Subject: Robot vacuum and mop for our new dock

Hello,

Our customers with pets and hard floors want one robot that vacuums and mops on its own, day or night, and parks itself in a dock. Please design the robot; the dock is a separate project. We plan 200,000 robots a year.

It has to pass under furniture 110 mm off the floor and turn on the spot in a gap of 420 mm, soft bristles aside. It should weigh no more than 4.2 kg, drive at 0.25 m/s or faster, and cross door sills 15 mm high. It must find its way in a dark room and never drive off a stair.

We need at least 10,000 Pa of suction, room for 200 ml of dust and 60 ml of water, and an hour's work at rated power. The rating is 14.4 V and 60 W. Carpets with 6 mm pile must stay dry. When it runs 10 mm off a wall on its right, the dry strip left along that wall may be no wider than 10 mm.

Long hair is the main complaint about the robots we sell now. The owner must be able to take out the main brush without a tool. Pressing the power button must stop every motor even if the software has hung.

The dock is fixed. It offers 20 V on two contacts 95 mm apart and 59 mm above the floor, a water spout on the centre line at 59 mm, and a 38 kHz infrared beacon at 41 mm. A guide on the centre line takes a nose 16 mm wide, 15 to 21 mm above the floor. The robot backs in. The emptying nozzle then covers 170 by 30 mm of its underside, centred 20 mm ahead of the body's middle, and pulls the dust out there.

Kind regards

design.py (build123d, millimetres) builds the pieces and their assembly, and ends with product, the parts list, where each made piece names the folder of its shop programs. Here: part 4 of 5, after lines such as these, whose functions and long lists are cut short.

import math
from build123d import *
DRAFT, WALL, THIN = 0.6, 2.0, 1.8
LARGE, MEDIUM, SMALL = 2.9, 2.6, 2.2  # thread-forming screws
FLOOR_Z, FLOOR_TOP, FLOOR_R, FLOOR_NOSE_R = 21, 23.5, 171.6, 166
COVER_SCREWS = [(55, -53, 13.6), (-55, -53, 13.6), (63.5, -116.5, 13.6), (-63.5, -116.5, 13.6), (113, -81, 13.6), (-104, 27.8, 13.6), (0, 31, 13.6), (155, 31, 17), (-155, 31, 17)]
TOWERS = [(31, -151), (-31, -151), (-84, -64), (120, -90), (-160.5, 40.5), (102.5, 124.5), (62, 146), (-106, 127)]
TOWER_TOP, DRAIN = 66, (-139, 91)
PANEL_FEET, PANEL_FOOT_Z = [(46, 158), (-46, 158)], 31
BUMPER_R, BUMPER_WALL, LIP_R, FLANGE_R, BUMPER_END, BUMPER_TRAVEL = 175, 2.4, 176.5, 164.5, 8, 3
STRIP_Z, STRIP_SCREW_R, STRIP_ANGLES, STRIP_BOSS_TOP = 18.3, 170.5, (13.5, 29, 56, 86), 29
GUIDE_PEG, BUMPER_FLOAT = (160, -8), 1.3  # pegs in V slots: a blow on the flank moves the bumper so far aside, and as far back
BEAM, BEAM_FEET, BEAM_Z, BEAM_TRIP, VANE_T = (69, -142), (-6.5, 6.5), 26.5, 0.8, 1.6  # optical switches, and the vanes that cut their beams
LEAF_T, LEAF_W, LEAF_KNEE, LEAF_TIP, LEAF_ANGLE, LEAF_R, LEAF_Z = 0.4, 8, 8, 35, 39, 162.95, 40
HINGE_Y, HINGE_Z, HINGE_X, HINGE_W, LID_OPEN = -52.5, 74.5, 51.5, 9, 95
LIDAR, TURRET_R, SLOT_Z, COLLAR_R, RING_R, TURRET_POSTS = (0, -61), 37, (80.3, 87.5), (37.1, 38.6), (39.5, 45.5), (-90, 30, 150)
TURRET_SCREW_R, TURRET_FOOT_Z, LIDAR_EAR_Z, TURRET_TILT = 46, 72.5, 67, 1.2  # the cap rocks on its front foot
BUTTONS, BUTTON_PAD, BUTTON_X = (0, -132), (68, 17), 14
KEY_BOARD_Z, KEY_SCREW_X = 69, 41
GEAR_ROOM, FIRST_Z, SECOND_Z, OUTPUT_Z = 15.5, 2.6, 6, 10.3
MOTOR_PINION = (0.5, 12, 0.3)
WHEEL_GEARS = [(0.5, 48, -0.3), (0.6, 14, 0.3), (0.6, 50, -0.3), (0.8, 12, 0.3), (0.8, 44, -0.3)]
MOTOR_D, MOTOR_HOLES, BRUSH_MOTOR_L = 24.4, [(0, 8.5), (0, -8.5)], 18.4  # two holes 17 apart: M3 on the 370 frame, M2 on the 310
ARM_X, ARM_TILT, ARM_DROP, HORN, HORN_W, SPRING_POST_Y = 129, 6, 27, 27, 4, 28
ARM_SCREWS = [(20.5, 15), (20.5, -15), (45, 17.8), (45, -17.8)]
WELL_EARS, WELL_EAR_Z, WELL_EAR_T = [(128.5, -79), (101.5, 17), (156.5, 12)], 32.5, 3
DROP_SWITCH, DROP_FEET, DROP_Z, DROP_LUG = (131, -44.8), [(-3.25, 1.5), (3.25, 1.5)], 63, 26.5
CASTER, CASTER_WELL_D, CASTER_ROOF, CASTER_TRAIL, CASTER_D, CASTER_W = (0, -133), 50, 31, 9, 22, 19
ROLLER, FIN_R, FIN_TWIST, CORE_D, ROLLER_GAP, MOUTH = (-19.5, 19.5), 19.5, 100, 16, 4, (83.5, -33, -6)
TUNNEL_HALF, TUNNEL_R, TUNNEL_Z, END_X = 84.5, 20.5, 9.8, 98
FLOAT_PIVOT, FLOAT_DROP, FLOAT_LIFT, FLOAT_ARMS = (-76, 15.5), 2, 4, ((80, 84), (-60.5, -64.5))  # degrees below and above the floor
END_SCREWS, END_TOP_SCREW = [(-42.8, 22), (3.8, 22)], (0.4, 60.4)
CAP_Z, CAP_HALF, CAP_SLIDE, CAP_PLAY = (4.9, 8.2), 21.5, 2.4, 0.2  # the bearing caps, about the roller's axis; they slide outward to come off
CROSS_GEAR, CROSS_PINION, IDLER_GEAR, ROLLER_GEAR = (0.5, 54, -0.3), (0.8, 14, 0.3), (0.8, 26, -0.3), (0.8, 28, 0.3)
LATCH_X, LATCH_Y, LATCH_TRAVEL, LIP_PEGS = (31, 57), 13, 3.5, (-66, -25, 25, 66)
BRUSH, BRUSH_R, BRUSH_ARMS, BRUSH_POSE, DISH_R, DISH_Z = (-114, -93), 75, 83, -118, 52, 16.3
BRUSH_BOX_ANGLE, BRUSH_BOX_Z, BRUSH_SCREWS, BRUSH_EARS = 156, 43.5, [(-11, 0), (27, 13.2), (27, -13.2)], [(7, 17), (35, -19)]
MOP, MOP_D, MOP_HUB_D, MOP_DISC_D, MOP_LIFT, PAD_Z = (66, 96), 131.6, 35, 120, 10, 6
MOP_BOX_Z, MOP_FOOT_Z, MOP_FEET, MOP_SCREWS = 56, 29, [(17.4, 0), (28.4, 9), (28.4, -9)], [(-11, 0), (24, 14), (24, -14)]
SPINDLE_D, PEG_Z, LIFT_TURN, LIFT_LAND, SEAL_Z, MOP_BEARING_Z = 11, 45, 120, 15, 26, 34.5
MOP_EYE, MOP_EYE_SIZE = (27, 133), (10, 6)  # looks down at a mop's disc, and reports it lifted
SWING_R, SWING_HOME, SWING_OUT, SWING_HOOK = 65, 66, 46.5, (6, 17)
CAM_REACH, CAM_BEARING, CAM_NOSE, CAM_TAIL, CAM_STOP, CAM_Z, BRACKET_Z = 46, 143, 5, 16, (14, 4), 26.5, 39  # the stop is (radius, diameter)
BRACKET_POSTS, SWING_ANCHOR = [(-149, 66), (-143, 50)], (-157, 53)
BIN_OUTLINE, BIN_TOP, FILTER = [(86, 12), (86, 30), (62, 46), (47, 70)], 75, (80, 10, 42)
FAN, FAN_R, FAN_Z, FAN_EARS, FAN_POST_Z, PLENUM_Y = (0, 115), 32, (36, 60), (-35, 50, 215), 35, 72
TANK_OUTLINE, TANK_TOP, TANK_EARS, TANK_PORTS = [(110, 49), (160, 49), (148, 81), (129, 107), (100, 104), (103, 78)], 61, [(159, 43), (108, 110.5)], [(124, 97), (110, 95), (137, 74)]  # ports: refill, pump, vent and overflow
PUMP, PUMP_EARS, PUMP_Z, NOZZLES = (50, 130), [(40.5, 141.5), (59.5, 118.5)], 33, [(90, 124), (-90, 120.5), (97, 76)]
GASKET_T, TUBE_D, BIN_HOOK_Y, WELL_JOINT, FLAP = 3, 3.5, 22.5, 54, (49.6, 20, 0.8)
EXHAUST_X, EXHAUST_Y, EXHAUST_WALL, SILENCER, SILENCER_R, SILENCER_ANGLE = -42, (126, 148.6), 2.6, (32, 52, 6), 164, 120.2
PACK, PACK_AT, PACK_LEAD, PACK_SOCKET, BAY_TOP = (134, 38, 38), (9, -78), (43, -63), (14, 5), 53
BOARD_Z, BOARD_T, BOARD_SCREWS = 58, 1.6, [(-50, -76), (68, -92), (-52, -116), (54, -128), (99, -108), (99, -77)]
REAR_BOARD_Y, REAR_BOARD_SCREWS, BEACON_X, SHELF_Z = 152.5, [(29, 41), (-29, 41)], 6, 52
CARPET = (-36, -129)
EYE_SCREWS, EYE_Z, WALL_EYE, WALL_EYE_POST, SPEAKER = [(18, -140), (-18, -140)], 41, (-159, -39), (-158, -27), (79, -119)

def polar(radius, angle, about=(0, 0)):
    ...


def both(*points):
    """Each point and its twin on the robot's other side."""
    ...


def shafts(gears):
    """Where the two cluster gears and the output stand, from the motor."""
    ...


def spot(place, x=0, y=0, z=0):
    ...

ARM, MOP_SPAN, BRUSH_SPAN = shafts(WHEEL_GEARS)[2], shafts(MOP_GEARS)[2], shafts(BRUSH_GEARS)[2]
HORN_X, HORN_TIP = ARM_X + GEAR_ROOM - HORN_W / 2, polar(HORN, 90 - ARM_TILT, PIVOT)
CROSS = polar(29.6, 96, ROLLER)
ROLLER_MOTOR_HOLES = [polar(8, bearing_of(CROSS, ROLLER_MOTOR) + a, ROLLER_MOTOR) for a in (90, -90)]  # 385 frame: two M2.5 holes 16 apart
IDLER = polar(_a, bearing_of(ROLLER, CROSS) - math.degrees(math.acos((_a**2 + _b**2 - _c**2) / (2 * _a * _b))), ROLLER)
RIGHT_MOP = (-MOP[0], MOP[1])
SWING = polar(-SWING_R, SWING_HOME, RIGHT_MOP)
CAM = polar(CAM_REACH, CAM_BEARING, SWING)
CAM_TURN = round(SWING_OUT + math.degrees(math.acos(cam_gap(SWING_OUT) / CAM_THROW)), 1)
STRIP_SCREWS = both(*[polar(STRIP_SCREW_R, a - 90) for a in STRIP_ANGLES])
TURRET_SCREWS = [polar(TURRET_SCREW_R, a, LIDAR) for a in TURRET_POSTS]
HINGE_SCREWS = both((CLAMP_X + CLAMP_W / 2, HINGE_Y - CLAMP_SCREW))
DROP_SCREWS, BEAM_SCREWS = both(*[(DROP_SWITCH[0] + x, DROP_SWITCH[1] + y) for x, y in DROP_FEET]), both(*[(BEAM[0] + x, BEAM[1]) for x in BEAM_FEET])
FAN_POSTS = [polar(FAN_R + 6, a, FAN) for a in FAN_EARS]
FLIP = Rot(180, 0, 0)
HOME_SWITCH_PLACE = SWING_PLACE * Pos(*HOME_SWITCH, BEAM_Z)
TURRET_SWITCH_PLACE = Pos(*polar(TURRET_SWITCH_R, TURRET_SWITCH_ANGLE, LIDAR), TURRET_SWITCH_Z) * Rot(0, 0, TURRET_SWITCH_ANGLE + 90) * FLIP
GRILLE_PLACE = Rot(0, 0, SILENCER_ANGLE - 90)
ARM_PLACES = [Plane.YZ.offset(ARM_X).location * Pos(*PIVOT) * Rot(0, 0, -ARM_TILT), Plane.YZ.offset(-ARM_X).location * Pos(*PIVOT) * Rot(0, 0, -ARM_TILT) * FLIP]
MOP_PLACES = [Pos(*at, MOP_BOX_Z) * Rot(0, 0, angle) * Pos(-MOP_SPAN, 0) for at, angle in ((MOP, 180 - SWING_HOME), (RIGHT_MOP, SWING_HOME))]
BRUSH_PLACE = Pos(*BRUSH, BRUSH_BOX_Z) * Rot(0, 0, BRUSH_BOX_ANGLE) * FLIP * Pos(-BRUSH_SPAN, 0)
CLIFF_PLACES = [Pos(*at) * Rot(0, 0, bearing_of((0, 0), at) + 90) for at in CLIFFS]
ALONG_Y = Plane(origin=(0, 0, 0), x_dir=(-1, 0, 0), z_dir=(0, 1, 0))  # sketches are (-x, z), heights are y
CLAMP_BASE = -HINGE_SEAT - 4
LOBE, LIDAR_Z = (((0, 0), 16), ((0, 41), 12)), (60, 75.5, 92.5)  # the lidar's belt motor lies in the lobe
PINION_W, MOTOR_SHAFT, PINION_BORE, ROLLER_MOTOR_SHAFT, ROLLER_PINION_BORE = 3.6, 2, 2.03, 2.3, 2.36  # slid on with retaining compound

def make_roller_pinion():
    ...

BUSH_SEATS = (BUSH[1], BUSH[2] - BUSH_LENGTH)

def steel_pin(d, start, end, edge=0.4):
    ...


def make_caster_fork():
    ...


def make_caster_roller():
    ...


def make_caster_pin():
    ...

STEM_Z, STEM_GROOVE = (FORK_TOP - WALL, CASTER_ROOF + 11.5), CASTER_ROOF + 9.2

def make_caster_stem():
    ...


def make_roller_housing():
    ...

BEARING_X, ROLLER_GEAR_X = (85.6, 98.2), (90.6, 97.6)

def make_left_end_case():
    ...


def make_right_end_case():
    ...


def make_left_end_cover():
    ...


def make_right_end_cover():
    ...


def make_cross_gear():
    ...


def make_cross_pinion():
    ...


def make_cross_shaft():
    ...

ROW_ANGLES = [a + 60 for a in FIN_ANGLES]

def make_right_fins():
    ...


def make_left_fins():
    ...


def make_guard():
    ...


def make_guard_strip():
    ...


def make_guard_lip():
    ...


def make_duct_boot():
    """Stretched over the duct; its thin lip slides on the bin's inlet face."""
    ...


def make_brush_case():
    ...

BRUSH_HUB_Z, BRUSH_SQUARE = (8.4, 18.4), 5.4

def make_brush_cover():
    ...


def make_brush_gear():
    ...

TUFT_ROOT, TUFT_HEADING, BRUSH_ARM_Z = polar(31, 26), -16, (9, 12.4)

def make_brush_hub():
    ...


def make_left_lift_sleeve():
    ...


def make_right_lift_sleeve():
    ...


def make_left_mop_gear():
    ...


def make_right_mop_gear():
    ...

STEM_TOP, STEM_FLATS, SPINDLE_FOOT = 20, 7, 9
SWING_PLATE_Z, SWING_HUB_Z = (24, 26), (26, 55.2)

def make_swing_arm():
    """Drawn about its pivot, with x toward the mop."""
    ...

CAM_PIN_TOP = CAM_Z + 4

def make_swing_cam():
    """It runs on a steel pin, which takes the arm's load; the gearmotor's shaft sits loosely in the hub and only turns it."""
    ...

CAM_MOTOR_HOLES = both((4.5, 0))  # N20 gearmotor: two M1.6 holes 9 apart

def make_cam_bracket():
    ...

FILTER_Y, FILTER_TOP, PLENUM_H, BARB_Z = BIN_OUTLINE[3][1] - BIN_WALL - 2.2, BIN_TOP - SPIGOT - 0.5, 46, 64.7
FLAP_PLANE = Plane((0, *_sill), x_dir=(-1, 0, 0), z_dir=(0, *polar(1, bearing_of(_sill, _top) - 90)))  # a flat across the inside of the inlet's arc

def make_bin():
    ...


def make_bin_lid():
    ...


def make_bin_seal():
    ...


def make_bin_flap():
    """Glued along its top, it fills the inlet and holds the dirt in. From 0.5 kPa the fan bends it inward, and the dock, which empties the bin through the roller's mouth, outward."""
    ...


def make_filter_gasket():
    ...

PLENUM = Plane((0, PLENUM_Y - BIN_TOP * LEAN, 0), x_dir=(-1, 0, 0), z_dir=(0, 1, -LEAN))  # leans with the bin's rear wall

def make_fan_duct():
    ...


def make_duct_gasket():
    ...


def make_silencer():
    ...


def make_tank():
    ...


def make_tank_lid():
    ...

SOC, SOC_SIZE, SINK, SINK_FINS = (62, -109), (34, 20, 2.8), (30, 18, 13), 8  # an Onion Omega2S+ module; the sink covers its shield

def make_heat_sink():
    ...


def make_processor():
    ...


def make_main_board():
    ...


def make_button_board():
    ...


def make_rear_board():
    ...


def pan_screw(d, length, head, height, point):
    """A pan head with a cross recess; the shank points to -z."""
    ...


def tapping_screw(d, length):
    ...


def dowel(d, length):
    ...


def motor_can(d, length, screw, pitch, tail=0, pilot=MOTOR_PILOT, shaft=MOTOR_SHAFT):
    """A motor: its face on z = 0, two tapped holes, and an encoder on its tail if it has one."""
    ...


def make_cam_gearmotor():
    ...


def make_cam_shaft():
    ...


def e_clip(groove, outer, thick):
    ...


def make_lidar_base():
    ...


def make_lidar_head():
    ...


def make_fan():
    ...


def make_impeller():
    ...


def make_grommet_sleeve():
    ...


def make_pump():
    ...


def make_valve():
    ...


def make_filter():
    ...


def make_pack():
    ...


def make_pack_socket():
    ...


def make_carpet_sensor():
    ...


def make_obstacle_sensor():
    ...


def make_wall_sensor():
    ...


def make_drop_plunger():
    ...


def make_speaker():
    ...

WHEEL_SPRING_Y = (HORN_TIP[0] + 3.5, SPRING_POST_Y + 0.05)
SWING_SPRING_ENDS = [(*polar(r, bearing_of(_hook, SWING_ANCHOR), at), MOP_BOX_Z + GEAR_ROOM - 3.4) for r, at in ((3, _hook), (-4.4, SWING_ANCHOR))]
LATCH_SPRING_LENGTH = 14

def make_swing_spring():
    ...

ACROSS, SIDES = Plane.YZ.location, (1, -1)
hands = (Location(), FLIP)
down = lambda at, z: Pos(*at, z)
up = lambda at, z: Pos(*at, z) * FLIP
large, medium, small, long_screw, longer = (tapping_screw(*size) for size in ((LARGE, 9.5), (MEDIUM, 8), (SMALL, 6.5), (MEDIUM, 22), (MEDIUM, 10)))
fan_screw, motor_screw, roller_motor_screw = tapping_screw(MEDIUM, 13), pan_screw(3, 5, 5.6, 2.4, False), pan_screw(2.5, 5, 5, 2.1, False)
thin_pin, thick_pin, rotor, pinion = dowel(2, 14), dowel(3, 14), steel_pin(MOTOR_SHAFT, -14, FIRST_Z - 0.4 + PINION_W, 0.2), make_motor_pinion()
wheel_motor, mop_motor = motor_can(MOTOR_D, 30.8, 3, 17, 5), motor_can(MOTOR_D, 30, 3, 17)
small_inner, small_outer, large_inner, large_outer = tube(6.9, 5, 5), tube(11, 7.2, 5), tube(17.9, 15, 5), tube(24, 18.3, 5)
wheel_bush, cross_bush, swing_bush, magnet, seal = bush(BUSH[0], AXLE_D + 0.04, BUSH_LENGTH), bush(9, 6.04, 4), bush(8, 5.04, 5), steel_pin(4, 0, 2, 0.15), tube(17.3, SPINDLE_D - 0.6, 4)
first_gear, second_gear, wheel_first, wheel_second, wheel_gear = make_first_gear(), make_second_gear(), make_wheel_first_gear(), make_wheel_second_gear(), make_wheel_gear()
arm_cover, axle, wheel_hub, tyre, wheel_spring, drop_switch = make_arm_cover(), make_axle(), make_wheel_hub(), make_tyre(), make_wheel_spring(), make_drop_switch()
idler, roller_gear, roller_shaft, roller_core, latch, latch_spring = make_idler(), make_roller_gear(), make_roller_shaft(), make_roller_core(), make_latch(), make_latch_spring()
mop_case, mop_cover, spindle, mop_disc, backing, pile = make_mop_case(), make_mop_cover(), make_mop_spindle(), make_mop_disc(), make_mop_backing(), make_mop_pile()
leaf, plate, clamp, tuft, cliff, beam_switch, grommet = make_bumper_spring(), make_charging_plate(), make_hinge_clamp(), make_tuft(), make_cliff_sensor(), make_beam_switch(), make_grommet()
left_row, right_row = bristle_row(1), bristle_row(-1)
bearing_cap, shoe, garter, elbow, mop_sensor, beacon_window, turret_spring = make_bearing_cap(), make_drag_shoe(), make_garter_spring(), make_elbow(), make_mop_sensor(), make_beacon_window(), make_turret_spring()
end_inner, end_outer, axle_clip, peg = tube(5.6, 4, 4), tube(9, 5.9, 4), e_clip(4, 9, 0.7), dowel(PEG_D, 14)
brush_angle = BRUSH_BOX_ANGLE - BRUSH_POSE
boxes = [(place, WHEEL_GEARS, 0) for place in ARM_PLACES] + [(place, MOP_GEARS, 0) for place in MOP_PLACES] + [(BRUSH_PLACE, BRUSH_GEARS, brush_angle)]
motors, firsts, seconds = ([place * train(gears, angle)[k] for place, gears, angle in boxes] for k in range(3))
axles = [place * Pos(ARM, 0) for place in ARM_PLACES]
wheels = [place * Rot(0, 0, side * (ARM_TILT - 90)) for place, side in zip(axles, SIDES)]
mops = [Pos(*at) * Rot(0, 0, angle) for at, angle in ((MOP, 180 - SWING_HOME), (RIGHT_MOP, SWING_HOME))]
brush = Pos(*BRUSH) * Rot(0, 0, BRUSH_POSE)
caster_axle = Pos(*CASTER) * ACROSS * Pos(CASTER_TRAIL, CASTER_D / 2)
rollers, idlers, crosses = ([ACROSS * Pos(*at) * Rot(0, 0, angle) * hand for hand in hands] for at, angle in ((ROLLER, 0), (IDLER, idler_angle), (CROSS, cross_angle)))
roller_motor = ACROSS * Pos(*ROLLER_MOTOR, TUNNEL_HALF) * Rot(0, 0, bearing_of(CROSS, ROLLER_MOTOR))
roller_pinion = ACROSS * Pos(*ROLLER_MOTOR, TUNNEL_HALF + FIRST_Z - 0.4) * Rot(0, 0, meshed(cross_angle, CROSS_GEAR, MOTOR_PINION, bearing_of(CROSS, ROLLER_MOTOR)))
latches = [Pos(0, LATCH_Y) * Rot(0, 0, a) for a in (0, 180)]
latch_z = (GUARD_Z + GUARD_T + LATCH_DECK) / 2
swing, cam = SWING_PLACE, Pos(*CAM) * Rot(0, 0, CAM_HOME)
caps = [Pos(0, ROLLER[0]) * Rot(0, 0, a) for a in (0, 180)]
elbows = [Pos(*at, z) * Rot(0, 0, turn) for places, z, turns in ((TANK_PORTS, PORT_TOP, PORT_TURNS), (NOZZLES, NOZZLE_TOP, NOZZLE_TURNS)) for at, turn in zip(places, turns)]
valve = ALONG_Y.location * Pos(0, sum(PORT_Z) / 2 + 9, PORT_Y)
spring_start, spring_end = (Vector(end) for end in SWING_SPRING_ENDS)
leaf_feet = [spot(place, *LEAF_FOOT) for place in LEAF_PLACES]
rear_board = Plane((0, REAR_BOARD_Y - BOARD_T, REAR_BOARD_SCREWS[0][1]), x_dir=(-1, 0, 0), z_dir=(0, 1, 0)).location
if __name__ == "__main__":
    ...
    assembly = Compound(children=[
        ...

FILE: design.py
        *[place * Pos(0, 0, z) * wheel_bush for z in BUSH_SEATS for place in axles],  # Axle bush
        *[place * wheel_hub for place in wheels],  # Wheel hub
        *[place * tyre for place in wheels],  # Tyre
        *[Pos(side * HORN_X, WHEEL_SPRING_Y[0], HORN_TIP[1]) * Rot(-90, 0, 0) * wheel_spring for side in SIDES],  # Wheel spring
        *[Pos(*at, DROP_Z) * drop_switch for at in both(DROP_SWITCH)],  # Drop switch
        *[Pos(*at, DROP_Z) * make_drop_plunger() for at in both(DROP_SWITCH)],  # Drop switch plunger
        *[down(at, DROP_Z + 5) * tapping_screw(SMALL, 9.5) for at in DROP_SCREWS],  # Drop switch screw
        Pos(*CASTER) * make_caster_fork(),  # Caster fork-1
        caster_axle * make_caster_roller(),  # Caster roller-1
        caster_axle * make_caster_pin(),  # Caster pin-1
        Pos(*CASTER) * make_caster_stem(),  # Caster stem-1
        Pos(*CASTER, STEM_GROOVE) * e_clip(3.2, 7, 0.6),  # Caster clip-1
        # Gear trains
        *[place * pinion for place in motors],  # Motor pinion
        roller_pinion * make_roller_pinion(),  # Roller pinion-1
        *[place * first_gear for place in firsts[2:]],  # First gear
        *[place * second_gear for place in seconds[2:]],  # Second gear
        *[*(place * Pos(shafts(gears)[0], 0, 0.7) * thin_pin for place, gears, _ in boxes), *(place * Pos(shafts(gears)[1], 0, 2.8) * thin_pin for place, gears, _ in boxes[2:])],  # Thin pin
        *[*(place * Pos(shafts(WHEEL_GEARS)[1], 0, 2.8) * thick_pin for place in ARM_PLACES), BRUSH_PLACE * Pos(BRUSH_SPAN, 0, 3) * thick_pin],  # Thick pin
        *[place * Pos(*at, WALL) * motor_screw for place, _, _ in boxes[:4] for at in MOTOR_HOLES],  # Motor screw
        *[BRUSH_PLACE * Pos(*at, WALL) * pan_screw(2, 4, 4, 1.6, False) for at in MOTOR_HOLES],  # Side brush motor screw
        *[place * Pos(*at, GEAR_ROOM + WALL) * small for (place, _, _), screws in zip(boxes, (ARM_SCREWS, ARM_SCREWS, MOP_SCREWS, MOP_SCREWS, BRUSH_SCREWS)) for at in screws],  # Gearbox screw
        # Roller unit
        Location() * make_roller_housing(),  # Roller housing-1
        ACROSS * make_left_end_case(),  # Left end case-1
        ACROSS * make_right_end_case(),  # Right end case-1
        ACROSS * make_left_end_cover(),  # Left end cover-1
        ACROSS * make_right_end_cover(),  # Right end cover-1
        roller_motor * motor_can(27.7, 38, 2.5, 16, pilot=10, shaft=ROLLER_MOTOR_SHAFT),  # Roller motor-1
        roller_motor * steel_pin(ROLLER_MOTOR_SHAFT, -14, FIRST_Z - 0.4 + PINION_W, 0.2),  # Roller motor rotor-1
        *[ACROSS * Pos(*at, TUNNEL_HALF + WALL) * roller_motor_screw for at in ROLLER_MOTOR_HOLES],  # Roller motor screw
        crosses[0] * make_cross_shaft(),  # Cross shaft-1
        crosses[0] * make_cross_gear(),  # Cross gear-1
        crosses[1] * make_cross_pinion(),  # Cross pinion-1
        *[place * Pos(0, 0, END_X) * cross_bush for place in crosses],  # Cross bush
        *[place * idler for place in idlers],  # Idler
        *[place * Pos(0, 0, END_X + 4.6 - 16) * dowel(3, 16) for place in idlers],  # Idler pin
        *[place * roller_shaft for place in rollers],  # Roller shaft
        *[place * roller_gear for place in rollers],  # Roller gear
        *[place * roller_core for place in rollers],  # Roller core
        rollers[0] * make_left_fins(),  # Left roller fins-1
        rollers[1] * make_right_fins(),  # Right roller fins-1
        *[rollers[0] * Rot(0, 0, -a) * left_row for a in ROW_ANGLES],  # Left bristle row
        *[rollers[1] * Rot(0, 0, a) * right_row for a in ROW_ANGLES],  # Right bristle row
        *[*(place * Pos(0, 0, BEARING_X[0]) * small_inner for place in rollers), *(place * Pos(0, 0, MOP_BOX_Z + GEAR_ROOM - 5.3) * small_inner for place in mops)],  # Small inner ring
        *[*(place * Pos(0, 0, BEARING_X[0]) * small_outer for place in rollers), *(place * Pos(0, 0, MOP_BOX_Z + GEAR_ROOM - 5.3) * small_outer for place in mops)],  # Small outer ring
        *[place * Pos(0, 0, BEARING_X[1]) * end_inner for place in rollers],  # End inner ring
        *[place * Pos(0, 0, BEARING_X[1]) * end_outer for place in rollers],  # End outer ring
        *[place * bearing_cap for place in caps],  # Bearing cap
        *[ACROSS * Pos(*at) * hand * Pos(0, 0, END_X + WALL) * long_screw for hand in hands for at in END_SCREWS],  # End screw
        *[ACROSS * Pos(*END_TOP_SCREW) * hand * Pos(0, 0, END_X + WALL) * small for hand in hands],  # End cover screw
        Location() * make_duct_boot(),  # Duct boot-1
        Location() * make_guard(),  # Guard-1
        Location() * make_guard_strip(),  # Guard strip-1
        Location() * make_guard_lip(),  # Guard lip-1
        *[place * latch for place in latches],  # Latch
        *[place * Pos(LATCH_X[0] - LATCH_SPRING_LENGTH, 0, latch_z) * Rot(0, 90, 0) * latch_spring for place in latches],  # Latch spring
        # Side brush
        BRUSH_PLACE * make_brush_case(),  # Side brush case-1
        BRUSH_PLACE * make_brush_cover(),  # Side brush cover-1
        BRUSH_PLACE * motor_can(MOTOR_D, BRUSH_MOTOR_L, 2, 17),  # Side brush motor-1
        BRUSH_PLACE * rotor,  # Side brush motor rotor-1
        BRUSH_PLACE * Pos(BRUSH_SPAN, 0) * Rot(0, 0, brush_angle) * make_brush_gear(),  # Side brush gear-1
        brush * make_brush_hub(),  # Side brush hub-1
        *[brush * Rot(0, 0, turn) * Pos(*TUFT_ROOT) * Rot(0, 0, TUFT_HEADING) * tuft for turn in (0, BRUSH_ARMS)],  # Tuft
        up(BRUSH, BRUSH_HUB_Z[0] + 2.2) * small,  # Side brush screw-1
        # Mops
        *[place * mop_case for place in MOP_PLACES],  # Mop case
        *[place * mop_cover for place in MOP_PLACES],  # Mop cover
        *[place * mop_motor for place in MOP_PLACES],  # Mop motor
        *[place * rotor for place in MOP_PLACES],  # Mop motor rotor
        mops[0] * make_left_mop_gear(),  # Left mop gear-1
        mops[1] * make_right_mop_gear(),  # Right mop gear-1
        mops[0] * make_left_lift_sleeve(),  # Left lift sleeve-1
        mops[1] * make_right_lift_sleeve(),  # Right lift sleeve-1
        *[place * Pos(0, 0, MOP_BEARING_Z) * large_inner for place in mops],  # Large inner ring
        *[place * Pos(0, 0, MOP_BEARING_Z) * large_outer for place in mops],  # Large outer ring
        *[place * Pos(0, 0, SEAL_Z) * seal for place in mops],  # Lip seal
        *[place * Rot(0, 0, a) * shoe for place in mops for a in (0, 180)],  # Drag shoe
        *[place * garter for place in mops],  # Garter spring
        *[place * spindle for place in mops],  # Mop spindle
        *[place * Pos(-7, 0, PEG_Z) * Rot(0, 90, 0) * peg for place in mops],  # Lift peg
        *[place * Pos(0, 0, z) * magnet for place in mops for z in (STEM_TOP, STEM_TOP - 2)],  # Magnet
        *[place * mop_disc for place in mops],  # Mop disc
        *[place * backing for place in mops],  # Mop backing
        *[place * pile for place in mops],  # Mop pile
        *[place * Pos(*at, MOP_FOOT_Z - THIN - MOP_BOX_Z) * FLIP * medium for place in MOP_PLACES for at in MOP_FEET],  # Mop screw
        swing * make_swing_arm(),  # Swing arm-1
        swing * Pos(0, 0, 20) * dowel(5, 45),  # Swing pin-1
        *[swing * Pos(0, 0, z) * swing_bush for z in (SWING_HUB_Z[0], SWING_HUB_Z[1] - 5)],  # Swing bush
        Plane(spring_start, z_dir=spring_end - spring_start).location * make_swing_spring(),  # Swing spring-1
        cam * Pos(0, 0, CAM_Z) * make_swing_cam(),  # Swing cam-1
        down(CAM, CAM_PIN_TOP - 10) * dowel(4, 10),  # Cam pin-1
        Location() * make_cam_bracket(),  # Cam bracket-1
        Pos(*CAM, BRACKET_Z + WALL) * Rot(0, 0, SWING_HOME + SWING_OUT) * FLIP * make_cam_gearmotor(),  # Cam gearmotor-1
        cam * Pos(0, 0, BRACKET_Z + WALL) * FLIP * make_cam_shaft(),  # Cam gearmotor shaft-1
        *[Pos(*CAM, BRACKET_Z) * Rot(0, 0, SWING_HOME + SWING_OUT) * Pos(*at) * FLIP * pan_screw(1.6, 4, 3.2, 1.3, False) for at in CAM_MOTOR_HOLES],  # Cam motor screw
        # Air and water
        Location() * make_bin(),  # Bin-1
        Location() * make_bin_lid(),  # Bin lid-1
        Location() * make_bin_seal(),  # Bin seal-1
        FLAP_PLANE.location * make_bin_flap(),  # Bin flap-1
        Pos(0, FILTER_Y - FILTER[1], FILTER_TOP - FILTER[2]) * make_filter(),  # Filter-1
        Pos(0, FILTER_Y, FILTER_TOP) * Rot(-DRAFT, 0, 0) * ALONG_Y.location * Pos(0, -FILTER[2] / 2) * make_filter_gasket(),  # Filter gasket-1
        Location() * make_fan_duct(),  # Fan duct-1
        PLENUM.offset(-GASKET_T).location * make_duct_gasket(),  # Duct gasket-1
        Pos(*FAN) * make_fan(),  # Fan-1
        Pos(*FAN) * make_impeller(),  # Impeller-1
        *[down(at, FAN_POST_Z) * grommet for at in FAN_POSTS],  # Grommet
        *[down(at, FAN_POST_Z) * make_grommet_sleeve() for at in FAN_POSTS],  # Grommet sleeve
        GRILLE_PLACE * ALONG_Y.location * Pos(0, FLOOR_TOP + SILENCER[1] / 2, SILENCER_R) * make_silencer(),  # Silencer-1
        Location() * make_tank(),  # Tank-1
        Location() * make_tank_lid(),  # Tank lid-1
        Pos(*PUMP) * make_pump(),  # Pump-1
        valve * make_valve(),  # Refill valve-1
        *[place * elbow for place in elbows],  # Elbow
        # Supply, boards and sensors
        Pos(*PACK_AT, BAY_TOP - WALL - PACK[2] / 2 - 0.2) * make_pack(),  # Battery pack-1
        Pos(*PACK_LEAD, BAY_TOP - WALL) * make_pack_socket(),  # Pack socket-1
        Pos(0, 0, BOARD_Z) * make_main_board(),  # Main board-1
        Pos(*SOC, BOARD_Z + BOARD_T) * make_processor(),  # Processor-1
        Pos(*SOC, BOARD_Z + BOARD_T + SOC_SIZE[2]) * make_heat_sink(),  # Heat sink-1
        Pos(*BUTTONS, KEY_BOARD_Z) * make_button_board(),  # Button board-1
        rear_board * make_rear_board(),  # Rear board-1
        Pos(*LIDAR) * make_lidar_base(),  # Lidar-1
        Pos(*LIDAR) * Rot(0, 0, 20) * make_lidar_head(),  # Lidar head-1
        *[place * cliff for place in CLIFF_PLACES],  # Cliff sensor
        Pos(*CARPET) * make_carpet_sensor(),  # Carpet sensor-1
        Location() * make_obstacle_sensor(),  # Obstacle sensor-1
        Location() * make_wall_sensor(),  # Wall sensor-1
        *[down(at, BEAM_Z) * beam_switch for at in both(BEAM)],  # Bumper switch
        *[down(at, BEAM_Z + 2) * small for at in BEAM_SCREWS],  # Bumper switch screw
        TURRET_SWITCH_PLACE * beam_switch,  # Turret switch-1
        HOME_SWITCH_PLACE * beam_switch,  # Home switch-1
        *[place * Pos(x, 0, 2) * small for place in (TURRET_SWITCH_PLACE, HOME_SWITCH_PLACE) for x in BEAM_FEET],  # Switch screw
        *[Pos(*at) * mop_sensor for at in both(MOP_EYE)],  # Mop sensor
        down(SPEAKER, FLOOR_TOP) * make_speaker(),  # Speaker-1
        # Screws of the body
        *[up((x, y), seat) * large for x, y, seat in COVER_SCREWS],  # Cover screw
        *[up(at, TOWER_TOP - WALL) * large for at in TOWERS],  # Shell screw

        *[up(at, STRIP_Z + 0.9) * small for at in STRIP_SCREWS],  # Strip screw
        *[down(at, WELL_EAR_Z + WELL_EAR_T) * longer for at in both(*WELL_EARS)],  # Housing screw
        *[down(at, BOARD_Z + BOARD_T) * tapping_screw(MEDIUM, 7) for at in BOARD_SCREWS],  # Board screw
        *[down(spot(BRUSH_PLACE, *at)[:2], BRUSH_BOX_Z) * medium for at in BRUSH_EARS],  # Brush case screw
        *[down(at, BRACKET_Z + WALL) * medium for at in BRACKET_POSTS],  # Bracket screw
        *[down(at, PANEL_FOOT_Z + WALL) * medium for at in PANEL_FEET],  # Panel screw
        *[down(at, TANK_TOP) * medium for at in TANK_EARS],  # Tank screw
        *[down(at, PUMP_Z + WALL) * medium for at in PUMP_EARS],  # Pump screw
        *[*(down(at, EYE_Z + WALL) * medium for at in EYE_SCREWS), down(WALL_EYE_POST, PUMP_Z + WALL) * medium],  # Sensor screw
        *[down((x, y), z + LEAF_T * (z > LEAF_Z)) * medium for x, y, z in leaf_feet],  # Spring screw
        *[down(at, FAN_POST_Z + 6) * fan_screw for at in FAN_POSTS],  # Fan screw
        *[up(at, LIDAR_EAR_Z - WALL) * longer for at in TURRET_SCREWS],  # Turret screw
        *[up(at, HINGE_Z + CLAMP_BASE) * tapping_screw(MEDIUM, 9.5) for at in HINGE_SCREWS],  # Hinge screw
        *[up(at, KEY_BOARD_Z) * small for at in both((KEY_SCREW_X, BUTTONS[1]))],  # Button board screw
        *[rear_board * Pos(x, 0) * FLIP * small for x, _ in REAR_BOARD_SCREWS],  # Rear board screw
    ])

    # ------------------------------------------------------------ pieces
    WHITE, BLACK, GREY, NATURAL, ACETAL = "#f2f2f2 plastic", "#2b2b2d plastic", "#55565a plastic", "#ece8dc plastic", "acetal (POM)"
    made = {
        ("PC-ABS", WHITE): ["Top shell", "Lid", "Turret cap", "Bumper", "Bumper strip", "Rear panel"],
        ("ABS", "#cdb48a paint"): ["Trim ring"],
        ("TPU", "#e4e4e6 plastic"): ["Button pad"],
        ("PC", "#141416 plastic"): ["Front window", "Side window", "Beacon window"],
        ("PC-ABS", BLACK): ["Chassis", "Bottom cover", "Left wheel housing", "Right wheel housing", "Roller housing", "Mop disc", "Fan duct"],
        ("ABS", GREY): ["Guard", "Guard strip", "Roller core", "Bin lid"],
        ("PC", "clear"): ["Bin", "Tank", "Tank lid"],
        ("aluminium 6063-T6", "aluminium"): ["Heat sink"],
        ("PA6-GF30", BLACK): ["Left wheel arm", "Right wheel arm", "Arm cover", "Left end case", "Right end case", "Left end cover", "Right end cover", "Side brush case", "Side brush cover",
                              "Mop case", "Mop cover", "Swing arm", "Cam bracket", "Hinge clamp", "Wheel hub", "Bearing cap"],
        ("PA6", "#8d8e90 plastic"): ["Side brush hub"],
        (ACETAL, NATURAL): ["Wheel first gear", "Wheel second gear", "Wheel gear", "First gear", "Second gear", "Side brush gear", "Cross gear", "Cross pinion", "Idler", "Roller gear",
                            "Left mop gear", "Right mop gear", "Left lift sleeve", "Right lift sleeve", "Swing cam", "Drag shoe"],
        (ACETAL, BLACK): ["Caster fork"],
        ("PA6", BLACK): ["Caster roller"],
        (ACETAL, "#b4b5bd plastic"): ["Latch"],
        ("TPE", "black rubber"): ["Tyre", "Guard lip", "Duct boot"],
        ("TPE", "#5d5e60 plastic"): ["Left roller fins"],
        ("TPE", "#d8232a plastic"): ["Right roller fins"],
        ("foam", "black foam"): ["Duct gasket", "Filter gasket", "Silencer"],
        ("rubber EPDM", "black rubber"): ["Bin flap"],
        ("felt", "#9c9c9e felt"): ["Mop backing"],
        ("brass C360", "brass"): ["Motor pinion", "Roller pinion"],
        ("brass C260", "nickel"): ["Charging plate"],
        ("stainless steel 304", "stainless steel"): ["Axle", "Roller shaft", "Caster stem", "Caster pin", "Cross shaft", "Mop spindle"],
        ("stainless spring steel 301", "stainless steel"): ["Bumper spring"],
        ("stainless steel 304", "steel"): ["Wheel spring", "Swing spring", "Latch spring", "Turret spring"],
        ("FR4", "#1f7a3d plastic"): ["Main board", "Button board", "Rear board"],
    }
    pieces = {name: {"folder": name.lower().replace(" ", "_"), "material": material, "finish": finish} for (material, finish), names in made.items() for name in names}
    pieces["Bumper spring"]["flexible"] = True
    standard = {
        "TAPPING 2.9x9.5": ["Cover screw", "Shell screw"],
        "TAPPING 2.6x8": ["Brush case screw", "Bracket screw", "Panel screw", "Tank screw", "Pump screw", "Sensor screw", "Spring screw", "Mop screw"],
        "TAPPING 2.6x7": ["Board screw"], "TAPPING 2.6x9.5": ["Hinge screw"], "TAPPING 2.6x10": ["Turret screw", "Housing screw"], "TAPPING 2.6x13": ["Fan screw"], "TAPPING 2.6x22": ["End screw"],
        "TAPPING 2.2x6.5": ["Gearbox screw", "End cover screw", "Side brush screw", "Strip screw", "Bumper switch screw", "Switch screw", "Button board screw", "Rear board screw"], "TAPPING 2.2x9.5": ["Drop switch screw"],
        "ISO7045 M3x5": ["Motor screw"], "ISO7045 M2.5x5": ["Roller motor screw"], "ISO7045 M2x4": ["Side brush motor screw"], "ISO7045 M1.6x4": ["Cam motor screw"],  # these come with a locking patch
        "ISO2338 2x14": ["Thin pin"], "ISO2338 3x14": ["Thick pin", "Lift peg"], "ISO2338 3x16": ["Idler pin"], "ISO2338 4x10": ["Cam pin"], "ISO2338 5x45": ["Swing pin"],
        "BEARING 684": ["End inner ring", "End outer ring"], "BEARING 685": ["Small inner ring", "Small outer ring"], "BEARING 6802": ["Large inner ring", "Large outer ring"],
        "DIN6799 3.2": ["Caster clip"], "DIN6799 4": ["Axle clip"], "MAGNET 4x2": ["Magnet", "Lid magnet"],
    }
    pieces.update({name: {"bought": size} for size, names in standard.items() for name in names})

    def buy(name, what, finish, material, grams, **more):
        pieces[name] = {"bought": what, "finish": finish, "material": material, "grams": grams, **more}

    for name, what, grams, d, pitch, apart in (
        ("Wheel motor", "brushed DC motor 370, 14.4 V 6 W, 4200 rpm, with magnetic encoder", 56, 3, 0.5, 17),
        ("Mop motor", "brushless DC motor 2430 with built-in driver and speed signal, leads at the side, 14.4 V 6 W, 8600 rpm", 52, 3, 0.5, 17),
        ("Side brush motor", "brushed DC motor 310, 14.4 V 1.5 W, 8300 rpm", 26, 2, 0.4, 17),
        ("Roller motor", "brushed DC motor 385, 14.4 V 12 W, 10800 rpm", 76, 2.5, 0.45, 16),
    ):
        buy(name, what, "zinc steel", "steel", grams, threads=[{"male": False, "d": d, "pitch": pitch, "from": [0, y, 0], "to": [0, y, -3.6]} for y in (apart / 2, -apart / 2)])
        buy(f"{name} rotor", what, "steel", "steel", 0.5)
    for fixed, moving, what, finish, material, grams in (
        ("Cam gearmotor", "Cam gearmotor shaft", "geared DC motor N20, 12 V 1 W, 298:1, with encoder", "zinc steel", "steel", (10, 0.7)),
        ("Drop switch", "Drop switch plunger", "detector switch, trips at 1 mm of its 3 mm travel, 30 V 0.1 A", "black plastic", "PBT", (1, 0.05)),
        ("Lidar", "Lidar head", "360 degree lidar with belt motor, 5 V 2 W", "black plastic", "PC", (110, 55)),
        ("Fan", "Impeller", "brushless motor with driver and centrifugal fan, 14.4 V 45 W, 12000 Pa", "black plastic", "PC", (165, 25)),
    ):
        buy(fixed, what, finish, material, grams[0])
        buy(moving, what, finish, material, grams[1])
    pieces["Cam gearmotor"]["threads"] = [{"male": False, "d": 1.6, "pitch": 0.35, "from": [x, y, 0], "to": [x, y, -2.6]} for x, y in CAM_MOTOR_HOLES]
    buy("Pack socket", "snap-in battery blade connector, 3 poles, 15 A, with leads", "black plastic", "PA6", 1.5)
    buy("Elbow", "barbed elbow for tube 2 x 3.5", "white plastic", "PC", 0.1)
    buy("Garter spring", "garter spring 14 x 2, stainless, 4 N", "steel", "stainless steel 304", 0.4)
    buy("Bin seal", "closed-cell foam tape 4 x 2", "black foam", "foam", 0.4)
    buy("Grommet sleeve", "flanged spacer sleeve 4 x 5.5", "zinc steel", "steel", 0.4)
    buy("Battery pack", "lithium-ion pack of eight 18650 cells, 14.4 V 5.2 Ah, with protection board and thermistor", "#2f5fa8 plastic", "PVC", 410)
    buy("Processor", "Omega2S+ Linux module, 580 MHz, 128 MB, Wi-Fi, 3.3 V 1 W", "steel", "FR4", 4)
    buy("Pump", "twin-tube peristaltic pump with motor, 5 V 1 W", "black plastic", "acetal (POM)", 38)
    buy("Refill valve", "check valve 8 mm with silicone duckbill and barb for tube 2 x 3.5", "grey plastic", "PC", 1)
    buy("Filter", "washable pleated E11 filter, 80 x 42 x 10", "white plastic", "PET", 14)
    buy("Cliff sensor", "infrared cliff sensor module, 3.3 V", "#9a9ca0 plastic", "PC", 2)
    buy("Carpet sensor", "ultrasonic carpet sensor module, 3.3 V", "black plastic", "PC", 4)
    buy("Obstacle sensor", "structured-light obstacle sensor module, 5 V 1 W", "black plastic", "PC", 20)
    buy("Wall sensor", "infrared wall sensor module, 3.3 V", "black plastic", "PC", 6)
    buy("Mop sensor", "sealed infrared proximity switch, trips at 5 mm, 3.3 V", "black plastic", "PC", 1)
    for name in ("Bumper switch", "Turret switch", "Home switch"):
        buy(name, "slotted optical switch, gap 5 mm, 3.3 V", "black plastic", "PC", 1)
    buy("Speaker", "speaker 26 mm, 8 ohm 1 W", "black plastic", "ABS", 7)
    buy("Grommet", "rubber mounting grommet 8 x 5.5", "black rubber", "rubber EPDM", 0.2)
    buy("Lip seal", "lip seal 11 x 17 x 4", "black rubber", "rubber NBR", 0.7)
    buy("Axle bush", "sintered bronze bush 6 x 9 x 4", "bronze", "sintered bronze", 1)
    buy("Cross bush", "sintered bronze bush 6 x 9 x 4", "bronze", "sintered bronze", 1)
    buy("Swing bush", "sintered bronze bush 5 x 8 x 5", "bronze", "sintered bronze", 1)
    buy("Tuft", "bundle of nylon bristles", "#b9b9b9 plastic", "PA6", 0.3)
    buy("Left bristle row", "nylon bristle strip, right-hand helix", "#8a8a8c plastic", "PA6", 0.8)
    buy("Right bristle row", "nylon bristle strip, left-hand helix", "#8a8a8c plastic", "PA6", 0.8)
    buy("Mop pile", "microfibre chenille pile, 132 round", "#c4c4c6 fabric", "fabric", 12)

    # ------------------------------------------------------------ bodies, joints and drives
    X, Y, Z = [1, 0, 0], [0, 1, 0], [0, 0, 1]
    back = lambda way: [-v for v in way]
    axis_of = lambda place: [round(v, 6) for v in place.z_axis.direction]
    named = lambda name, *numbers: [f"{name}-{n}" for n in numbers]
    run = lambda name, first, last: named(name, *range(first, last + 1))
    one = lambda *names: [f"{name}-1" for name in names]
    bodies, joints, couples, joins, stops, drives, springs, followers = {"frame": []}, [], [], [], [], [], [], []

    def joint(name, on, copies, at, axis, kind="hinge", **more):
        bodies[name] = copies
        joints.append({"name": name, "type": kind, "on": on, "moves": name, "at": at, "axis": axis, **more})

    def join(how, base, *copies):
        joins.extend([copy, base, how] for copy in copies)

    def gears_of(name, on, box, output, output_gear, first, second, rotor_copy):
        """The three shafts that turn ahead of a gearbox's output."""
        place, gears, _ = boxes[box]
        stages = ((f"{name} second gear", [second], shafts(gears)[1], -gears[4][1] / gears[3][1]), (f"{name} first gear", [first], shafts(gears)[0], -gears[2][1] / gears[1][1]),
                  (f"{name} rotor", [f"Motor pinion-{box + 1}", rotor_copy], 0, -gears[0][1] / MOTOR_PINION[1]))
        for stage, copies, x, ratio in stages:
            joint(stage, on, copies, spot(place, x, 0, 8), axis_of(place))
            couples.append({"follows": stage, "drive": output, "ratio": ratio, "between": [copies[0], output_gear]})
            output, output_gear = stage, copies[0]
        join("glue", rotor_copy, f"Motor pinion-{box + 1}")

    put = lambda copies, way=Z, travel=60, **more: {"put": [copies] if isinstance(copies, str) else copies, "from": way, "travel": travel, **more}
    group = lambda name, first, *steps: {"group": name, "steps": [{"put": [first] if isinstance(first, str) else first}, *steps]}
    modules = {}

    for n, (hand, side, place) in enumerate(zip(("Left", "Right"), SIDES, ARM_PLACES), 1):
        name, out = hand.lower(), [side, 0, 0]
        arm, housing, screws, motor_screws = f"{hand} wheel arm-1", f"{hand} wheel housing-1", run("Gearbox screw", 4 * n - 3, 4 * n), run("Motor screw", 2 * n - 1, 2 * n)
        joint(f"{name} suspension", "frame", [arm, *screws, *motor_screws, f"Axle bush-{n + 2}", *(f"{p}-{n}" for p in ("Arm cover", "Wheel motor", "Axle bush", "Thin pin", "Thick pin"))], spot(place), X, range=[-ARM_DROP, 0], lifted=True)
        joint(f"{name} wheel", f"{name} suspension", [f"{p}-{n}" for p in ("Axle", "Axle clip", "Wheel gear", "Wheel hub", "Tyre")], spot(place, ARM), out)
        gears_of(f"{name} wheel", f"{name} suspension", n - 1, f"{name} wheel", f"Wheel gear-{n}", f"Wheel first gear-{n}", f"Wheel second gear-{n}", f"Wheel motor rotor-{n}")
        drives.append({"joint": f"{name} wheel", "by": [f"Wheel motor-{n}", f"Wheel motor rotor-{n}"], "rated": 0.25, "peak": 0.8, "speed": 480})
        stops += [{"joint": f"{name} suspension", "at": at, "between": [arm, housing]} for at in (0, -ARM_DROP)]
        springs.append({"copy": f"Wheel spring-{n}", "from": [f"{name} suspension", [side * HORN_X, WHEEL_SPRING_Y[0], HORN_TIP[1]]], "to": ["frame", [side * HORN_X, WHEEL_SPRING_Y[1], HORN_TIP[1]]]})
        join("press", arm, *named("Axle bush", n, n + 2))
        join("press", f"Axle-{n}", f"Wheel gear-{n}")
        join("snap", f"Axle-{n}", f"Axle clip-{n}")
        join("overmould", f"Axle-{n}", f"Wheel hub-{n}")
        join("overmould", f"Wheel hub-{n}", f"Tyre-{n}")
        joint(f"{name} drop switch", "frame", [f"Drop switch plunger-{n}"], [side * DROP_SWITCH[0], DROP_SWITCH[1], DROP_Z + 2.5], Y, "slide", range=[0, 3])
        followers.append({"joint": f"{name} drop switch", "between": [f"Drop switch plunger-{n}", arm], "toward": -1})
        modules[f"{name} wheel"] = [group(
            f"{name} wheel module", arm, put(f"Axle bush-{n}", back(out), 10), put([f"Axle bush-{n + 2}", f"Thin pin-{n}", f"Thick pin-{n}"], out, 30),
            put([f"Wheel motor-{n}", f"Wheel motor rotor-{n}"], back(out), 40), put([*motor_screws, f"Motor pinion-{n}"], out, 20), put(f"Wheel first gear-{n}", out, 20), put(f"Wheel second gear-{n}", out, 20),
            group(f"{name} tyre", f"Axle-{n}", put(f"Wheel hub-{n}", back(out), 25), put(f"Tyre-{n}", out, 25)), put(f"@{name} tyre", back(out), 40),
            put(f"Wheel gear-{n}", out, 20), {"put": [f"Axle clip-{n}"], "path": [[0, *polar(-7, -ARM_TILT)], [side * 10, 0, 0]]}, put(f"Arm cover-{n}", out, 15), put(screws, out, 12)),
            put(f"@{name} wheel module", Z, 90), put(housing, Z, 60), put(named("Housing screw", n, n + 2, n + 4), Z, 12), put([f"Drop switch-{n}", f"Drop switch plunger-{n}"], Z, 20), put(named("Drop switch screw", n, n + 2), Z, 12), put(f"Wheel spring-{n}", Z, 20)]

    joint("caster swivel", "frame", one("Caster fork", "Caster stem", "Caster pin", "Caster clip"), [*CASTER, CASTER_ROOF], Z)
    joint("caster roller", "caster swivel", one("Caster roller"), spot(caster_axle), X)
    join("press", "Caster fork-1", "Caster stem-1")
    join("snap", "Caster fork-1", "Caster pin-1")
    join("snap", "Caster stem-1", "Caster clip-1")

    joint("roller float", "frame", [*one("Roller housing", "Left end case", "Right end case", "Left end cover", "Right end cover", "Roller motor", "Duct boot", "Guard", "Guard strip", "Guard lip"), *run("End screw", 1, 4),
                                    *(f"{p}-{n}" for p in ("Roller motor screw", "Cross bush", "Idler pin", "End cover screw", "Latch spring", "Small outer ring", "End outer ring", "Bearing cap") for n in (1, 2))],
          [0, *FLOAT_PIVOT], X, range=[-FLOAT_DROP, FLOAT_LIFT], lifted=True, holds_by="load")  # the floor carries it
    stops += [{"joint": "roller float", "at": -FLOAT_DROP, "between": one("Roller housing", "Bottom cover")}, {"joint": "roller float", "at": FLOAT_LIFT, "between": one("Roller housing", "Chassis")}]
    joint("cross shaft", "roller float", one("Cross shaft", "Cross gear", "Cross pinion"), [0, *CROSS], X)
    joint("roller rotor", "roller float", ["Roller pinion-1", "Roller motor rotor-1"], spot(roller_motor), X)
    join("press", "Cross shaft-1", "Cross gear-1", "Cross pinion-1")
    join("glue", "Roller motor rotor-1", "Roller pinion-1")
    for n, (hand, side) in enumerate(zip(("Left", "Right"), SIDES), 1):
        name, out, rows, pair = hand.lower(), [side, 0, 0], run(f"{hand} bristle row", 1, 3), (2 * n - 1, 2 * n)
        inner_rings, outer_rings = ([f"{size} {ring} ring-{n}" for size in ("Small", "End")] for ring in ("inner", "outer"))
        joint(f"{name} roller", "roller float", [f"Roller shaft-{n}", f"Roller gear-{n}", f"Roller core-{n}", f"{hand} roller fins-1", *rows, *inner_rings], [side * END_X, *ROLLER], X)
        joint(f"{name} idler", "roller float", [f"Idler-{n}"], [side * END_X, *IDLER], X)
        joint(f"{name} latch", "roller float", [f"Latch-{n}"], [side * LATCH_X[0], LATCH_Y, latch_z], back(out), "slide", range=[0, LATCH_TRAVEL])
        stops += [{"joint": f"{name} latch", "at": at, "between": [f"Latch-{n}", "Guard-1"]} for at in (0, LATCH_TRAVEL)]
        springs.append({"copy": f"Latch spring-{n}", "from": ["roller float", [side * (LATCH_X[0] - LATCH_SPRING_LENGTH), LATCH_Y, latch_z]], "to": [f"{name} latch", [side * LATCH_X[0], LATCH_Y, latch_z]]})
        join("press", f"Roller shaft-{n}", f"Roller gear-{n}", *inner_rings)
        join("overmould", f"Roller shaft-{n}", f"Roller core-{n}")
        join("press", f"Roller core-{n}", f"{hand} roller fins-1")
        join("glue", f"{hand} roller fins-1", *rows)
        join("press", f"{hand} end cover-1", f"Cross bush-{n}")
        bearing = lambda k: put([inner_rings[k], outer_rings[k]], out, 25)
        modules[f"{name} end"] = [
            put(f"Idler-{n}", out, 20), group(f"{name} end", f"{hand} end cover-1", put([f"Cross bush-{n}", f"Idler pin-{n}"], back(out), 20)),
            put(f"@{name} end", out, 25), put([*named("End screw", *pair), f"End cover screw-{n}"], out, 25)]
        modules[f"{name} roller"] = [
            group(f"{name} roller half", f"Roller shaft-{n}", put(f"Roller core-{n}", back(out), 25), put(f"{hand} roller fins-1", back(out), 85), *(put(row, [0, *polar(1, FIN_TWIST / 2 - a)], 15) for row, a in zip(rows, ROW_ANGLES)),
                  bearing(0), put(f"Roller gear-{n}", out, 20), bearing(1)),
            put(f"@{name} roller half", back(Z), 45), {"put": [f"Bearing cap-{n}"], "path": [[side * CAP_SLIDE, 0, 0], [0, 0, -20]]}]
    couples += [
        {"follows": "left idler", "drive": "left roller", "ratio": -ROLLER_GEAR[1] / IDLER_GEAR[1], "between": ["Idler-1", "Roller gear-1"]},
        {"follows": "cross shaft", "drive": "left idler", "ratio": -IDLER_GEAR[1] / CROSS_PINION[1], "between": ["Cross gear-1", "Idler-1"]},
        {"follows": "roller rotor", "drive": "cross shaft", "ratio": -CROSS_GEAR[1] / MOTOR_PINION[1], "between": ["Roller pinion-1", "Cross gear-1"]},
        {"follows": "right idler", "drive": "cross shaft", "ratio": -CROSS_PINION[1] / IDLER_GEAR[1], "between": ["Idler-2", "Cross pinion-1"]},
        {"follows": "right roller", "drive": "right idler", "ratio": -IDLER_GEAR[1] / ROLLER_GEAR[1], "between": ["Roller gear-2", "Idler-2"]},
    ]
    drives.append({"joint": "left roller", "by": one("Roller motor", "Roller motor rotor"), "rated": 0.07, "peak": 0.2, "speed": 7200})  # for both halves
    join("snap", "Roller housing-1", "Guard-1")  # its two front hooks go in at a slant, and the latches hold its rear
    join("weld", "Guard-1", "Guard strip-1")
    join("press", "Roller housing-1", "Duct boot-1")

    joint("side brush", "frame", [*one("Side brush gear", "Side brush hub", "Side brush screw"), *run("Tuft", 1, 2)], [*BRUSH, FLOOR_Z], back(Z))
    gears_of("side brush", "frame", 4, "side brush", "Side brush gear-1", "First gear-3", "Second gear-3", "Side brush motor rotor-1")
    drives.append({"joint": "side brush", "by": one("Side brush motor", "Side brush motor rotor"), "rated": 0.03, "peak": 0.1, "speed": 1500})
    join("weld", "Side brush hub-1", *run("Tuft", 1, 2))

    for n, (hand, side, at, on) in enumerate((("Left", 1, MOP, "frame"), ("Right", -1, RIGHT_MOP, "mop swing")), 1):
        name, gear, sleeve = f"{hand.lower()} mop", f"{hand} mop gear-1", f"{hand} lift sleeve-1"
        screws, motor_screws, pins = run("Gearbox screw", 6 + 3 * n, 8 + 3 * n), run("Motor screw", 3 + 2 * n, 4 + 2 * n), named("Thin pin", 2 + n, 5 + n)
        shoes = named("Drag shoe", 2 * n - 1, 2 * n)
        if on != "frame":
            joint(on, "frame", [*one("Swing arm"), *run("Swing bush", 1, 2), *run("Mop screw", 4, 6), *screws, *motor_screws, *pins, *named("Drag shoe", 3, 4), "Small inner ring-4",
                                *(f"{p}-2" for p in ("Mop case", "Mop cover", "Mop motor", "Large outer ring", "Lip seal", "Garter spring"))], [*SWING, MOP_FOOT_Z], Z, range=[0, SWING_OUT])
        joint(f"{name} spin", on, [gear, sleeve, f"Large inner ring-{n}", f"Small outer ring-{2 + n}"], [*at, MOP_BEARING_Z], Z)
        joint(f"{name} lift", f"{name} spin", [*(f"{p}-{n}" for p in ("Mop spindle", "Lift peg", "Mop disc", "Mop backing", "Mop pile")), *run("Magnet", 2 * n - 1, 2 * n)], [*at, PEG_Z], Z, "screw",
              pitch=side * MOP_LIFT * 360 / LIFT_TURN, range=sorted((0, side * LIFT_TURN)), holds_by=[shoes[0], f"Mop spindle-{n}"])
        gears_of(name, on, 1 + n, f"{name} spin", gear, f"First gear-{n}", f"Second gear-{n}", f"Mop motor rotor-{n}")
        by = [f"Mop motor-{n}", f"Mop motor rotor-{n}"]
        drives.append({"joint": f"{name} spin", "by": by, "rated": 0.18, "peak": 0.6, "speed": 1200})
        # Run backward, the sleeve screws the spindle up its ramps, since the shoes hold it back; 15 degrees further the peg lies on the land, and the sensor reports the disc
        stops += [{"joint": f"{name} lift", "at": end, "between": [f"Lift peg-{n}", ramp]} for end, ramp in ((0, sleeve), (side * LIFT_TURN, gear))]
        join("press", f"Mop spindle-{n}", f"Lift peg-{n}")
        join("press", f"Mop case-{n}", f"Lip seal-{n}", f"Large outer ring-{n}")
        join("press", sleeve, f"Large inner ring-{n}")
        join("weld", sleeve, gear)
        join("press", gear, f"Small outer ring-{2 + n}")
        join("press", f"Mop cover-{n}", f"Small inner ring-{2 + n}")
        join("glue", f"Mop spindle-{n}", f"Magnet-{2 * n - 1}")
        join("glue", f"Mop disc-{n}", f"Magnet-{2 * n}")
        join("magnet", f"Magnet-{2 * n - 1}", f"Magnet-{2 * n}")
        join("glue", f"Mop disc-{n}", f"Mop backing-{n}")  # hook tape
        join("sew", f"Mop backing-{n}", f"Mop pile-{n}")
        modules[name] = [group(
            f"{name} drive", f"Mop case-{n}", put([f"Lip seal-{n}", *pins], Z, 50), put(f"Garter spring-{n}", Z, 50), put(shoes, Z, 50), put([f"Large inner ring-{n}", f"Large outer ring-{n}"], Z, 50),
            put(by, back(Z), 40), put([*motor_screws, f"Motor pinion-{2 + n}"], Z, 20), put(f"First gear-{n}", Z, 20), put(f"Second gear-{n}", Z, 20),
            group(f"{name} output", sleeve, group(f"{name} spindle", f"Mop spindle-{n}", put(f"Lift peg-{n}", [round(v, 6) for v in mops[n - 1].x_axis.direction], 15), put(f"Magnet-{2 * n - 1}", back(Z), 20)),
                  put(f"@{name} spindle", Z, 55), put(gear, Z, 30), put([f"Small inner ring-{2 + n}", f"Small outer ring-{2 + n}"], Z, 10)),
            put(f"@{name} output", Z, 70), put(f"Mop cover-{n}", Z, 15), put(screws, Z, 12))]
        modules[f"{name} pad"] = [group(f"{name} pad", f"Mop disc-{n}", put(f"Magnet-{2 * n}", Z, 10), put(f"Mop backing-{n}", back(Z), 10), put(f"Mop pile-{n}", back(Z), 10)), put(f"@{name} pad", back(Z), 25)]

    joint("swing cam", "frame", one("Swing cam", "Cam gearmotor shaft"), [*CAM, CAM_Z], Z, range=[0, CAM_TURN])
    drives.append({"joint": "swing cam", "by": one("Cam gearmotor", "Cam gearmotor shaft"), "rated": 0.15, "peak": 0.4, "speed": 300})
    springs.append({"copy": "Swing spring-1", "from": ["mop swing", SWING_SPRING_ENDS[0]], "to": ["frame", SWING_SPRING_ENDS[1]]})
    followers.append({"joint": "mop swing", "between": one("Swing arm", "Swing cam"), "toward": 1})
    stops += [{"joint": "swing cam", "at": at, "between": one("Swing cam", "Chassis")} for at in (0, CAM_TURN)]
    join("press", "Swing arm-1", *run("Swing bush", 1, 2))

    joint("lidar", "frame", one("Lidar head"), [*LIDAR, LIDAR_Z[1]], Z)
    joint("fan", "frame", one("Impeller"), [*FAN, FAN_Z[0]], Z)
    drives += [{"joint": "lidar", "by": one("Lidar", "Lidar head"), "rated": 0.005, "peak": 0.01, "speed": 1800}, {"joint": "fan", "by": one("Fan", "Impeller"), "rated": 0.01, "peak": 0.015, "speed": 210000}]
    joint("bumper", "frame", [*one("Bumper", "Bumper strip", "Front window", "Side window"), *run("Strip screw", 1, 8)], [0, GUIDE_PEG[1], FLOOR_Z], Y, "slide", range=[0, BUMPER_TRAVEL])
    stops += [{"joint": "bumper", "at": at, "between": one("Bumper strip", "Chassis")} for at in (0, BUMPER_TRAVEL)]
    joint("turret", "frame", one("Turret cap"), [*TURRET_SCREWS[0], TURRET_FOOT_Z + WALL / 2], back(X), range=[0, TURRET_TILT])
    stops += [{"joint": "turret", "at": at, "between": one("Turret cap", other)} for at, other in ((0, "Top shell"), (TURRET_TILT, "Lidar"))]
    springs += [{"copy": f"Turret spring-{n}", "from": ["frame", [*at, LIDAR_EAR_Z]], "to": ["turret", [*at, TURRET_FOOT_Z]]} for n, at in enumerate(TURRET_SCREWS[1:], 1)]
    joint("lid", "frame", ["Lid-1", *named("Lid magnet", 1, 2)], [0, HINGE_Y, HINGE_Z], X, range=[0, LID_OPEN])
    stops += [{"joint": "lid", "at": 0, "between": one("Lid", "Top shell")}, {"joint": "lid", "at": LID_OPEN, "between": one("Lid", "Hinge clamp")}]
    joint("bin", "frame", one("Bin", "Bin lid", "Bin seal", "Bin flap", "Filter", "Filter gasket"), [0, 40, FLOOR_TOP], Z, "slide", range=[0, 60], comes_out=True, holds_by="hand", after={"lid": LID_OPEN})
    stops.append({"joint": "bin", "at": 0, "between": one("Bin", "Chassis")})
    join("glue", "Bumper-1", "Front window-1", "Side window-1")
    join("glue", "Top shell-1", "Trim ring-1", "Button pad-1")
    join("glue", "Rear panel-1", *run("Charging plate", 1, 2), *run("Beacon window", 1, 2), "Refill valve-1")
    join("glue", "Lid-1", *named("Lid magnet", 1, 2))
    join("glue", "Top shell-1", *named("Lid magnet", 3, 4))
    join("glue", "Tank lid-1", *run("Elbow", 1, 3))
    join("press", "Chassis-1", "Swing pin-1", "Cam pin-1")
    join("snap", "Chassis-1", *run("Cliff sensor", 1, 5), *run("Mop sensor", 1, 2), "Pack socket-1")
    join("glue", "Chassis-1", *one("Silencer", "Speaker", "Carpet sensor"), *run("Elbow", 4, 6))
    join("snap", "Bin-1", "Bin lid-1")
    join("glue", "Bin lid-1", "Bin seal-1")
    join("glue", "Bin-1", "Bin flap-1")
    join("glue", "Filter-1", "Filter gasket-1")
    join("weld", "Tank-1", "Tank lid-1")
    join("solder", "Main board-1", "Processor-1")
    join("glue", "Processor-1", "Heat sink-1")
    join("glue", "Fan-1", "Fan duct-1")
    join("glue", "Fan duct-1", "Duct gasket-1")

    # ------------------------------------------------------------ order of assembly
    UNDER = back(Z)
    order = [
        {"put": ["Chassis-1"]},
        group("caster", "Caster fork-1", put("Caster stem-1", Z, 20), group("caster roller", "Caster roller-1", put("Caster pin-1", X, 30)), put("@caster roller", UNDER, 25)), put("@caster", UNDER, 40), put("Caster clip-1", back(X), 10),
        put([*run("Cliff sensor", 1, 5), *run("Mop sensor", 1, 2), "Pack socket-1"], UNDER, 45),
        put([*run("Bumper switch", 1, 2), *run("Elbow", 4, 6), *one("Home switch", "Carpet sensor", "Speaker", "Swing pin", "Cam pin", "Silencer")], Z, 60), put([*run("Bumper switch screw", 1, 4), *named("Switch screw", 3, 4)], Z, 12),
        group("roller unit", "Roller housing-1",
              group("roller drive", "Left end case-1", put(one("Roller motor", "Roller motor rotor"), back(X), 15), put([*run("Roller motor screw", 1, 2), "Roller pinion-1"], X, 20)),
              put("@roller drive", X, 45), put("Right end case-1", back(X), 10), put("Cross shaft-1", X, 200), put("Cross gear-1", X, 20), put("Cross pinion-1", back(X), 20),
              *modules["left end"], *modules["right end"]),
        put("@roller unit", UNDER, 70), {"put": ["Duct boot-1"], "path": [[0, 10, 0], [0, 0, 60]]},
        *modules["left wheel"], *modules["right wheel"],
        group("side brush drive", "Side brush case-1", put(["Thin pin-5", "Thin pin-8", "Thick pin-3"], UNDER, 20),
              put(one("Side brush motor", "Side brush motor rotor"), Z, 15), put([*run("Side brush motor screw", 1, 2), "Motor pinion-5"], UNDER, 20),
              put("First gear-3", UNDER, 20), put("Second gear-3", UNDER, 20), put("Side brush gear-1", UNDER, 20), put("Side brush cover-1", UNDER, 20), put(run("Gearbox screw", 15, 17), UNDER, 12)),
        put("@side brush drive", Z, 70), put(run("Brush case screw", 1, 2), Z, 12),
        *modules["left mop"], put("@left mop drive", Z, 70), put(run("Mop screw", 1, 3), UNDER, 15),
        group("swing cam", "Cam bracket-1", put(one("Cam gearmotor", "Cam gearmotor shaft"), Z, 30), put(run("Cam motor screw", 1, 2), UNDER, 10), put("Swing cam-1", UNDER, 12)), put("@swing cam", Z, 60), put(run("Bracket screw", 1, 2), Z, 12),
        group("swinging mop", "Swing arm-1", put("Swing bush-1", UNDER, 10), put("Swing bush-2", Z, 10), *modules["right mop"], put("@right mop drive", Z, 50), put(run("Mop screw", 4, 6), UNDER, 15)),
        put("@swinging mop", Z, 70), put("Swing spring-1", Z, 20),
        group("rear panel", "Rear panel-1", *(put(f"Charging plate-{n}", Y, 12) for n in (1, 2)), put(["Refill valve-1", *run("Beacon window", 1, 2)], back(Y), 20), put("Rear board-1", back(Y), 10), put(run("Rear board screw", 1, 2), back(Y), 10)),
        put("@rear panel", Z, 60), put(run("Panel screw", 1, 2), Z, 12),
        group("fan", one("Fan", "Impeller"), put(run("Grommet", 1, 3), UNDER, 10), put(run("Grommet sleeve", 1, 3), Z, 10), put("Fan duct-1", Z, 50), put("Duct gasket-1", back(Y), 10)), put("@fan", Z, 60), put(run("Fan screw", 1, 3), Z, 15),
        group("tank", "Tank-1", put("Tank lid-1", Z, 45), put(run("Elbow", 1, 3), Z, 10)), put(["@tank"], Z, 60), put("Pump-1", Z, 60), put([*run("Tank screw", 1, 2), *run("Pump screw", 1, 2)], Z, 12),
        put([*one("Obstacle sensor", "Wall sensor"), *run("Bumper spring", 1, 2)], Z, 50), put([*run("Sensor screw", 1, 3), *run("Spring screw", 1, 2)], Z, 12),
        group("main board", "Main board-1", put("Processor-1", Z, 5), put("Heat sink-1", Z, 5)), put("@main board", Z, 25), put(run("Board screw", 1, len(BOARD_SCREWS)), Z, 12),
        group("bin", "Bin-1", {"put": ["Bin flap-1"], "path": [[0, 6, 0], [0, 0, 45]]}, group("filter", "Filter-1", put("Filter gasket-1", Y, 10)), put("@filter", Z, 50),
              group("bin lid", "Bin lid-1", put("Bin seal-1", UNDER, 15)), put("@bin lid", Z, 15)), put("@bin", Z, 60),
        group("top", "Top shell-1", put(["Trim ring-1", *named("Lid magnet", 3, 4)], Z, 10), group("lid", "Lid-1", put(named("Lid magnet", 1, 2), UNDER, 10)),
              {"put": ["@lid"], "turn": {"at": [0, HINGE_Y, HINGE_Z], "axis": X, "angle": 90}, "path": [[0, 10, 0], [0, 0, 30]]},
              *({"put": [f"Hinge clamp-{n}"], "path": [[0, 0, -1], [side * 6, 0, 0], [0, 0, -15]]} for n, side in enumerate(SIDES, 1)), put("Turret switch-1", UNDER, 15), put([*run("Hinge screw", 1, 2), *named("Switch screw", 1, 2)], UNDER, 10),
              put(one("Turret cap", "Button pad"), UNDER, 35), put(run("Turret spring", 1, 2), UNDER, 15), put(one("Lidar", "Lidar head"), UNDER, 35),
              put("Button board-1", UNDER, 15), put([*run("Turret screw", 1, 3), *run("Button board screw", 1, 2)], UNDER, 12)),
        put("@top", Z, 65), put(run("Shell screw", 1, len(TOWERS)), UNDER, 55),
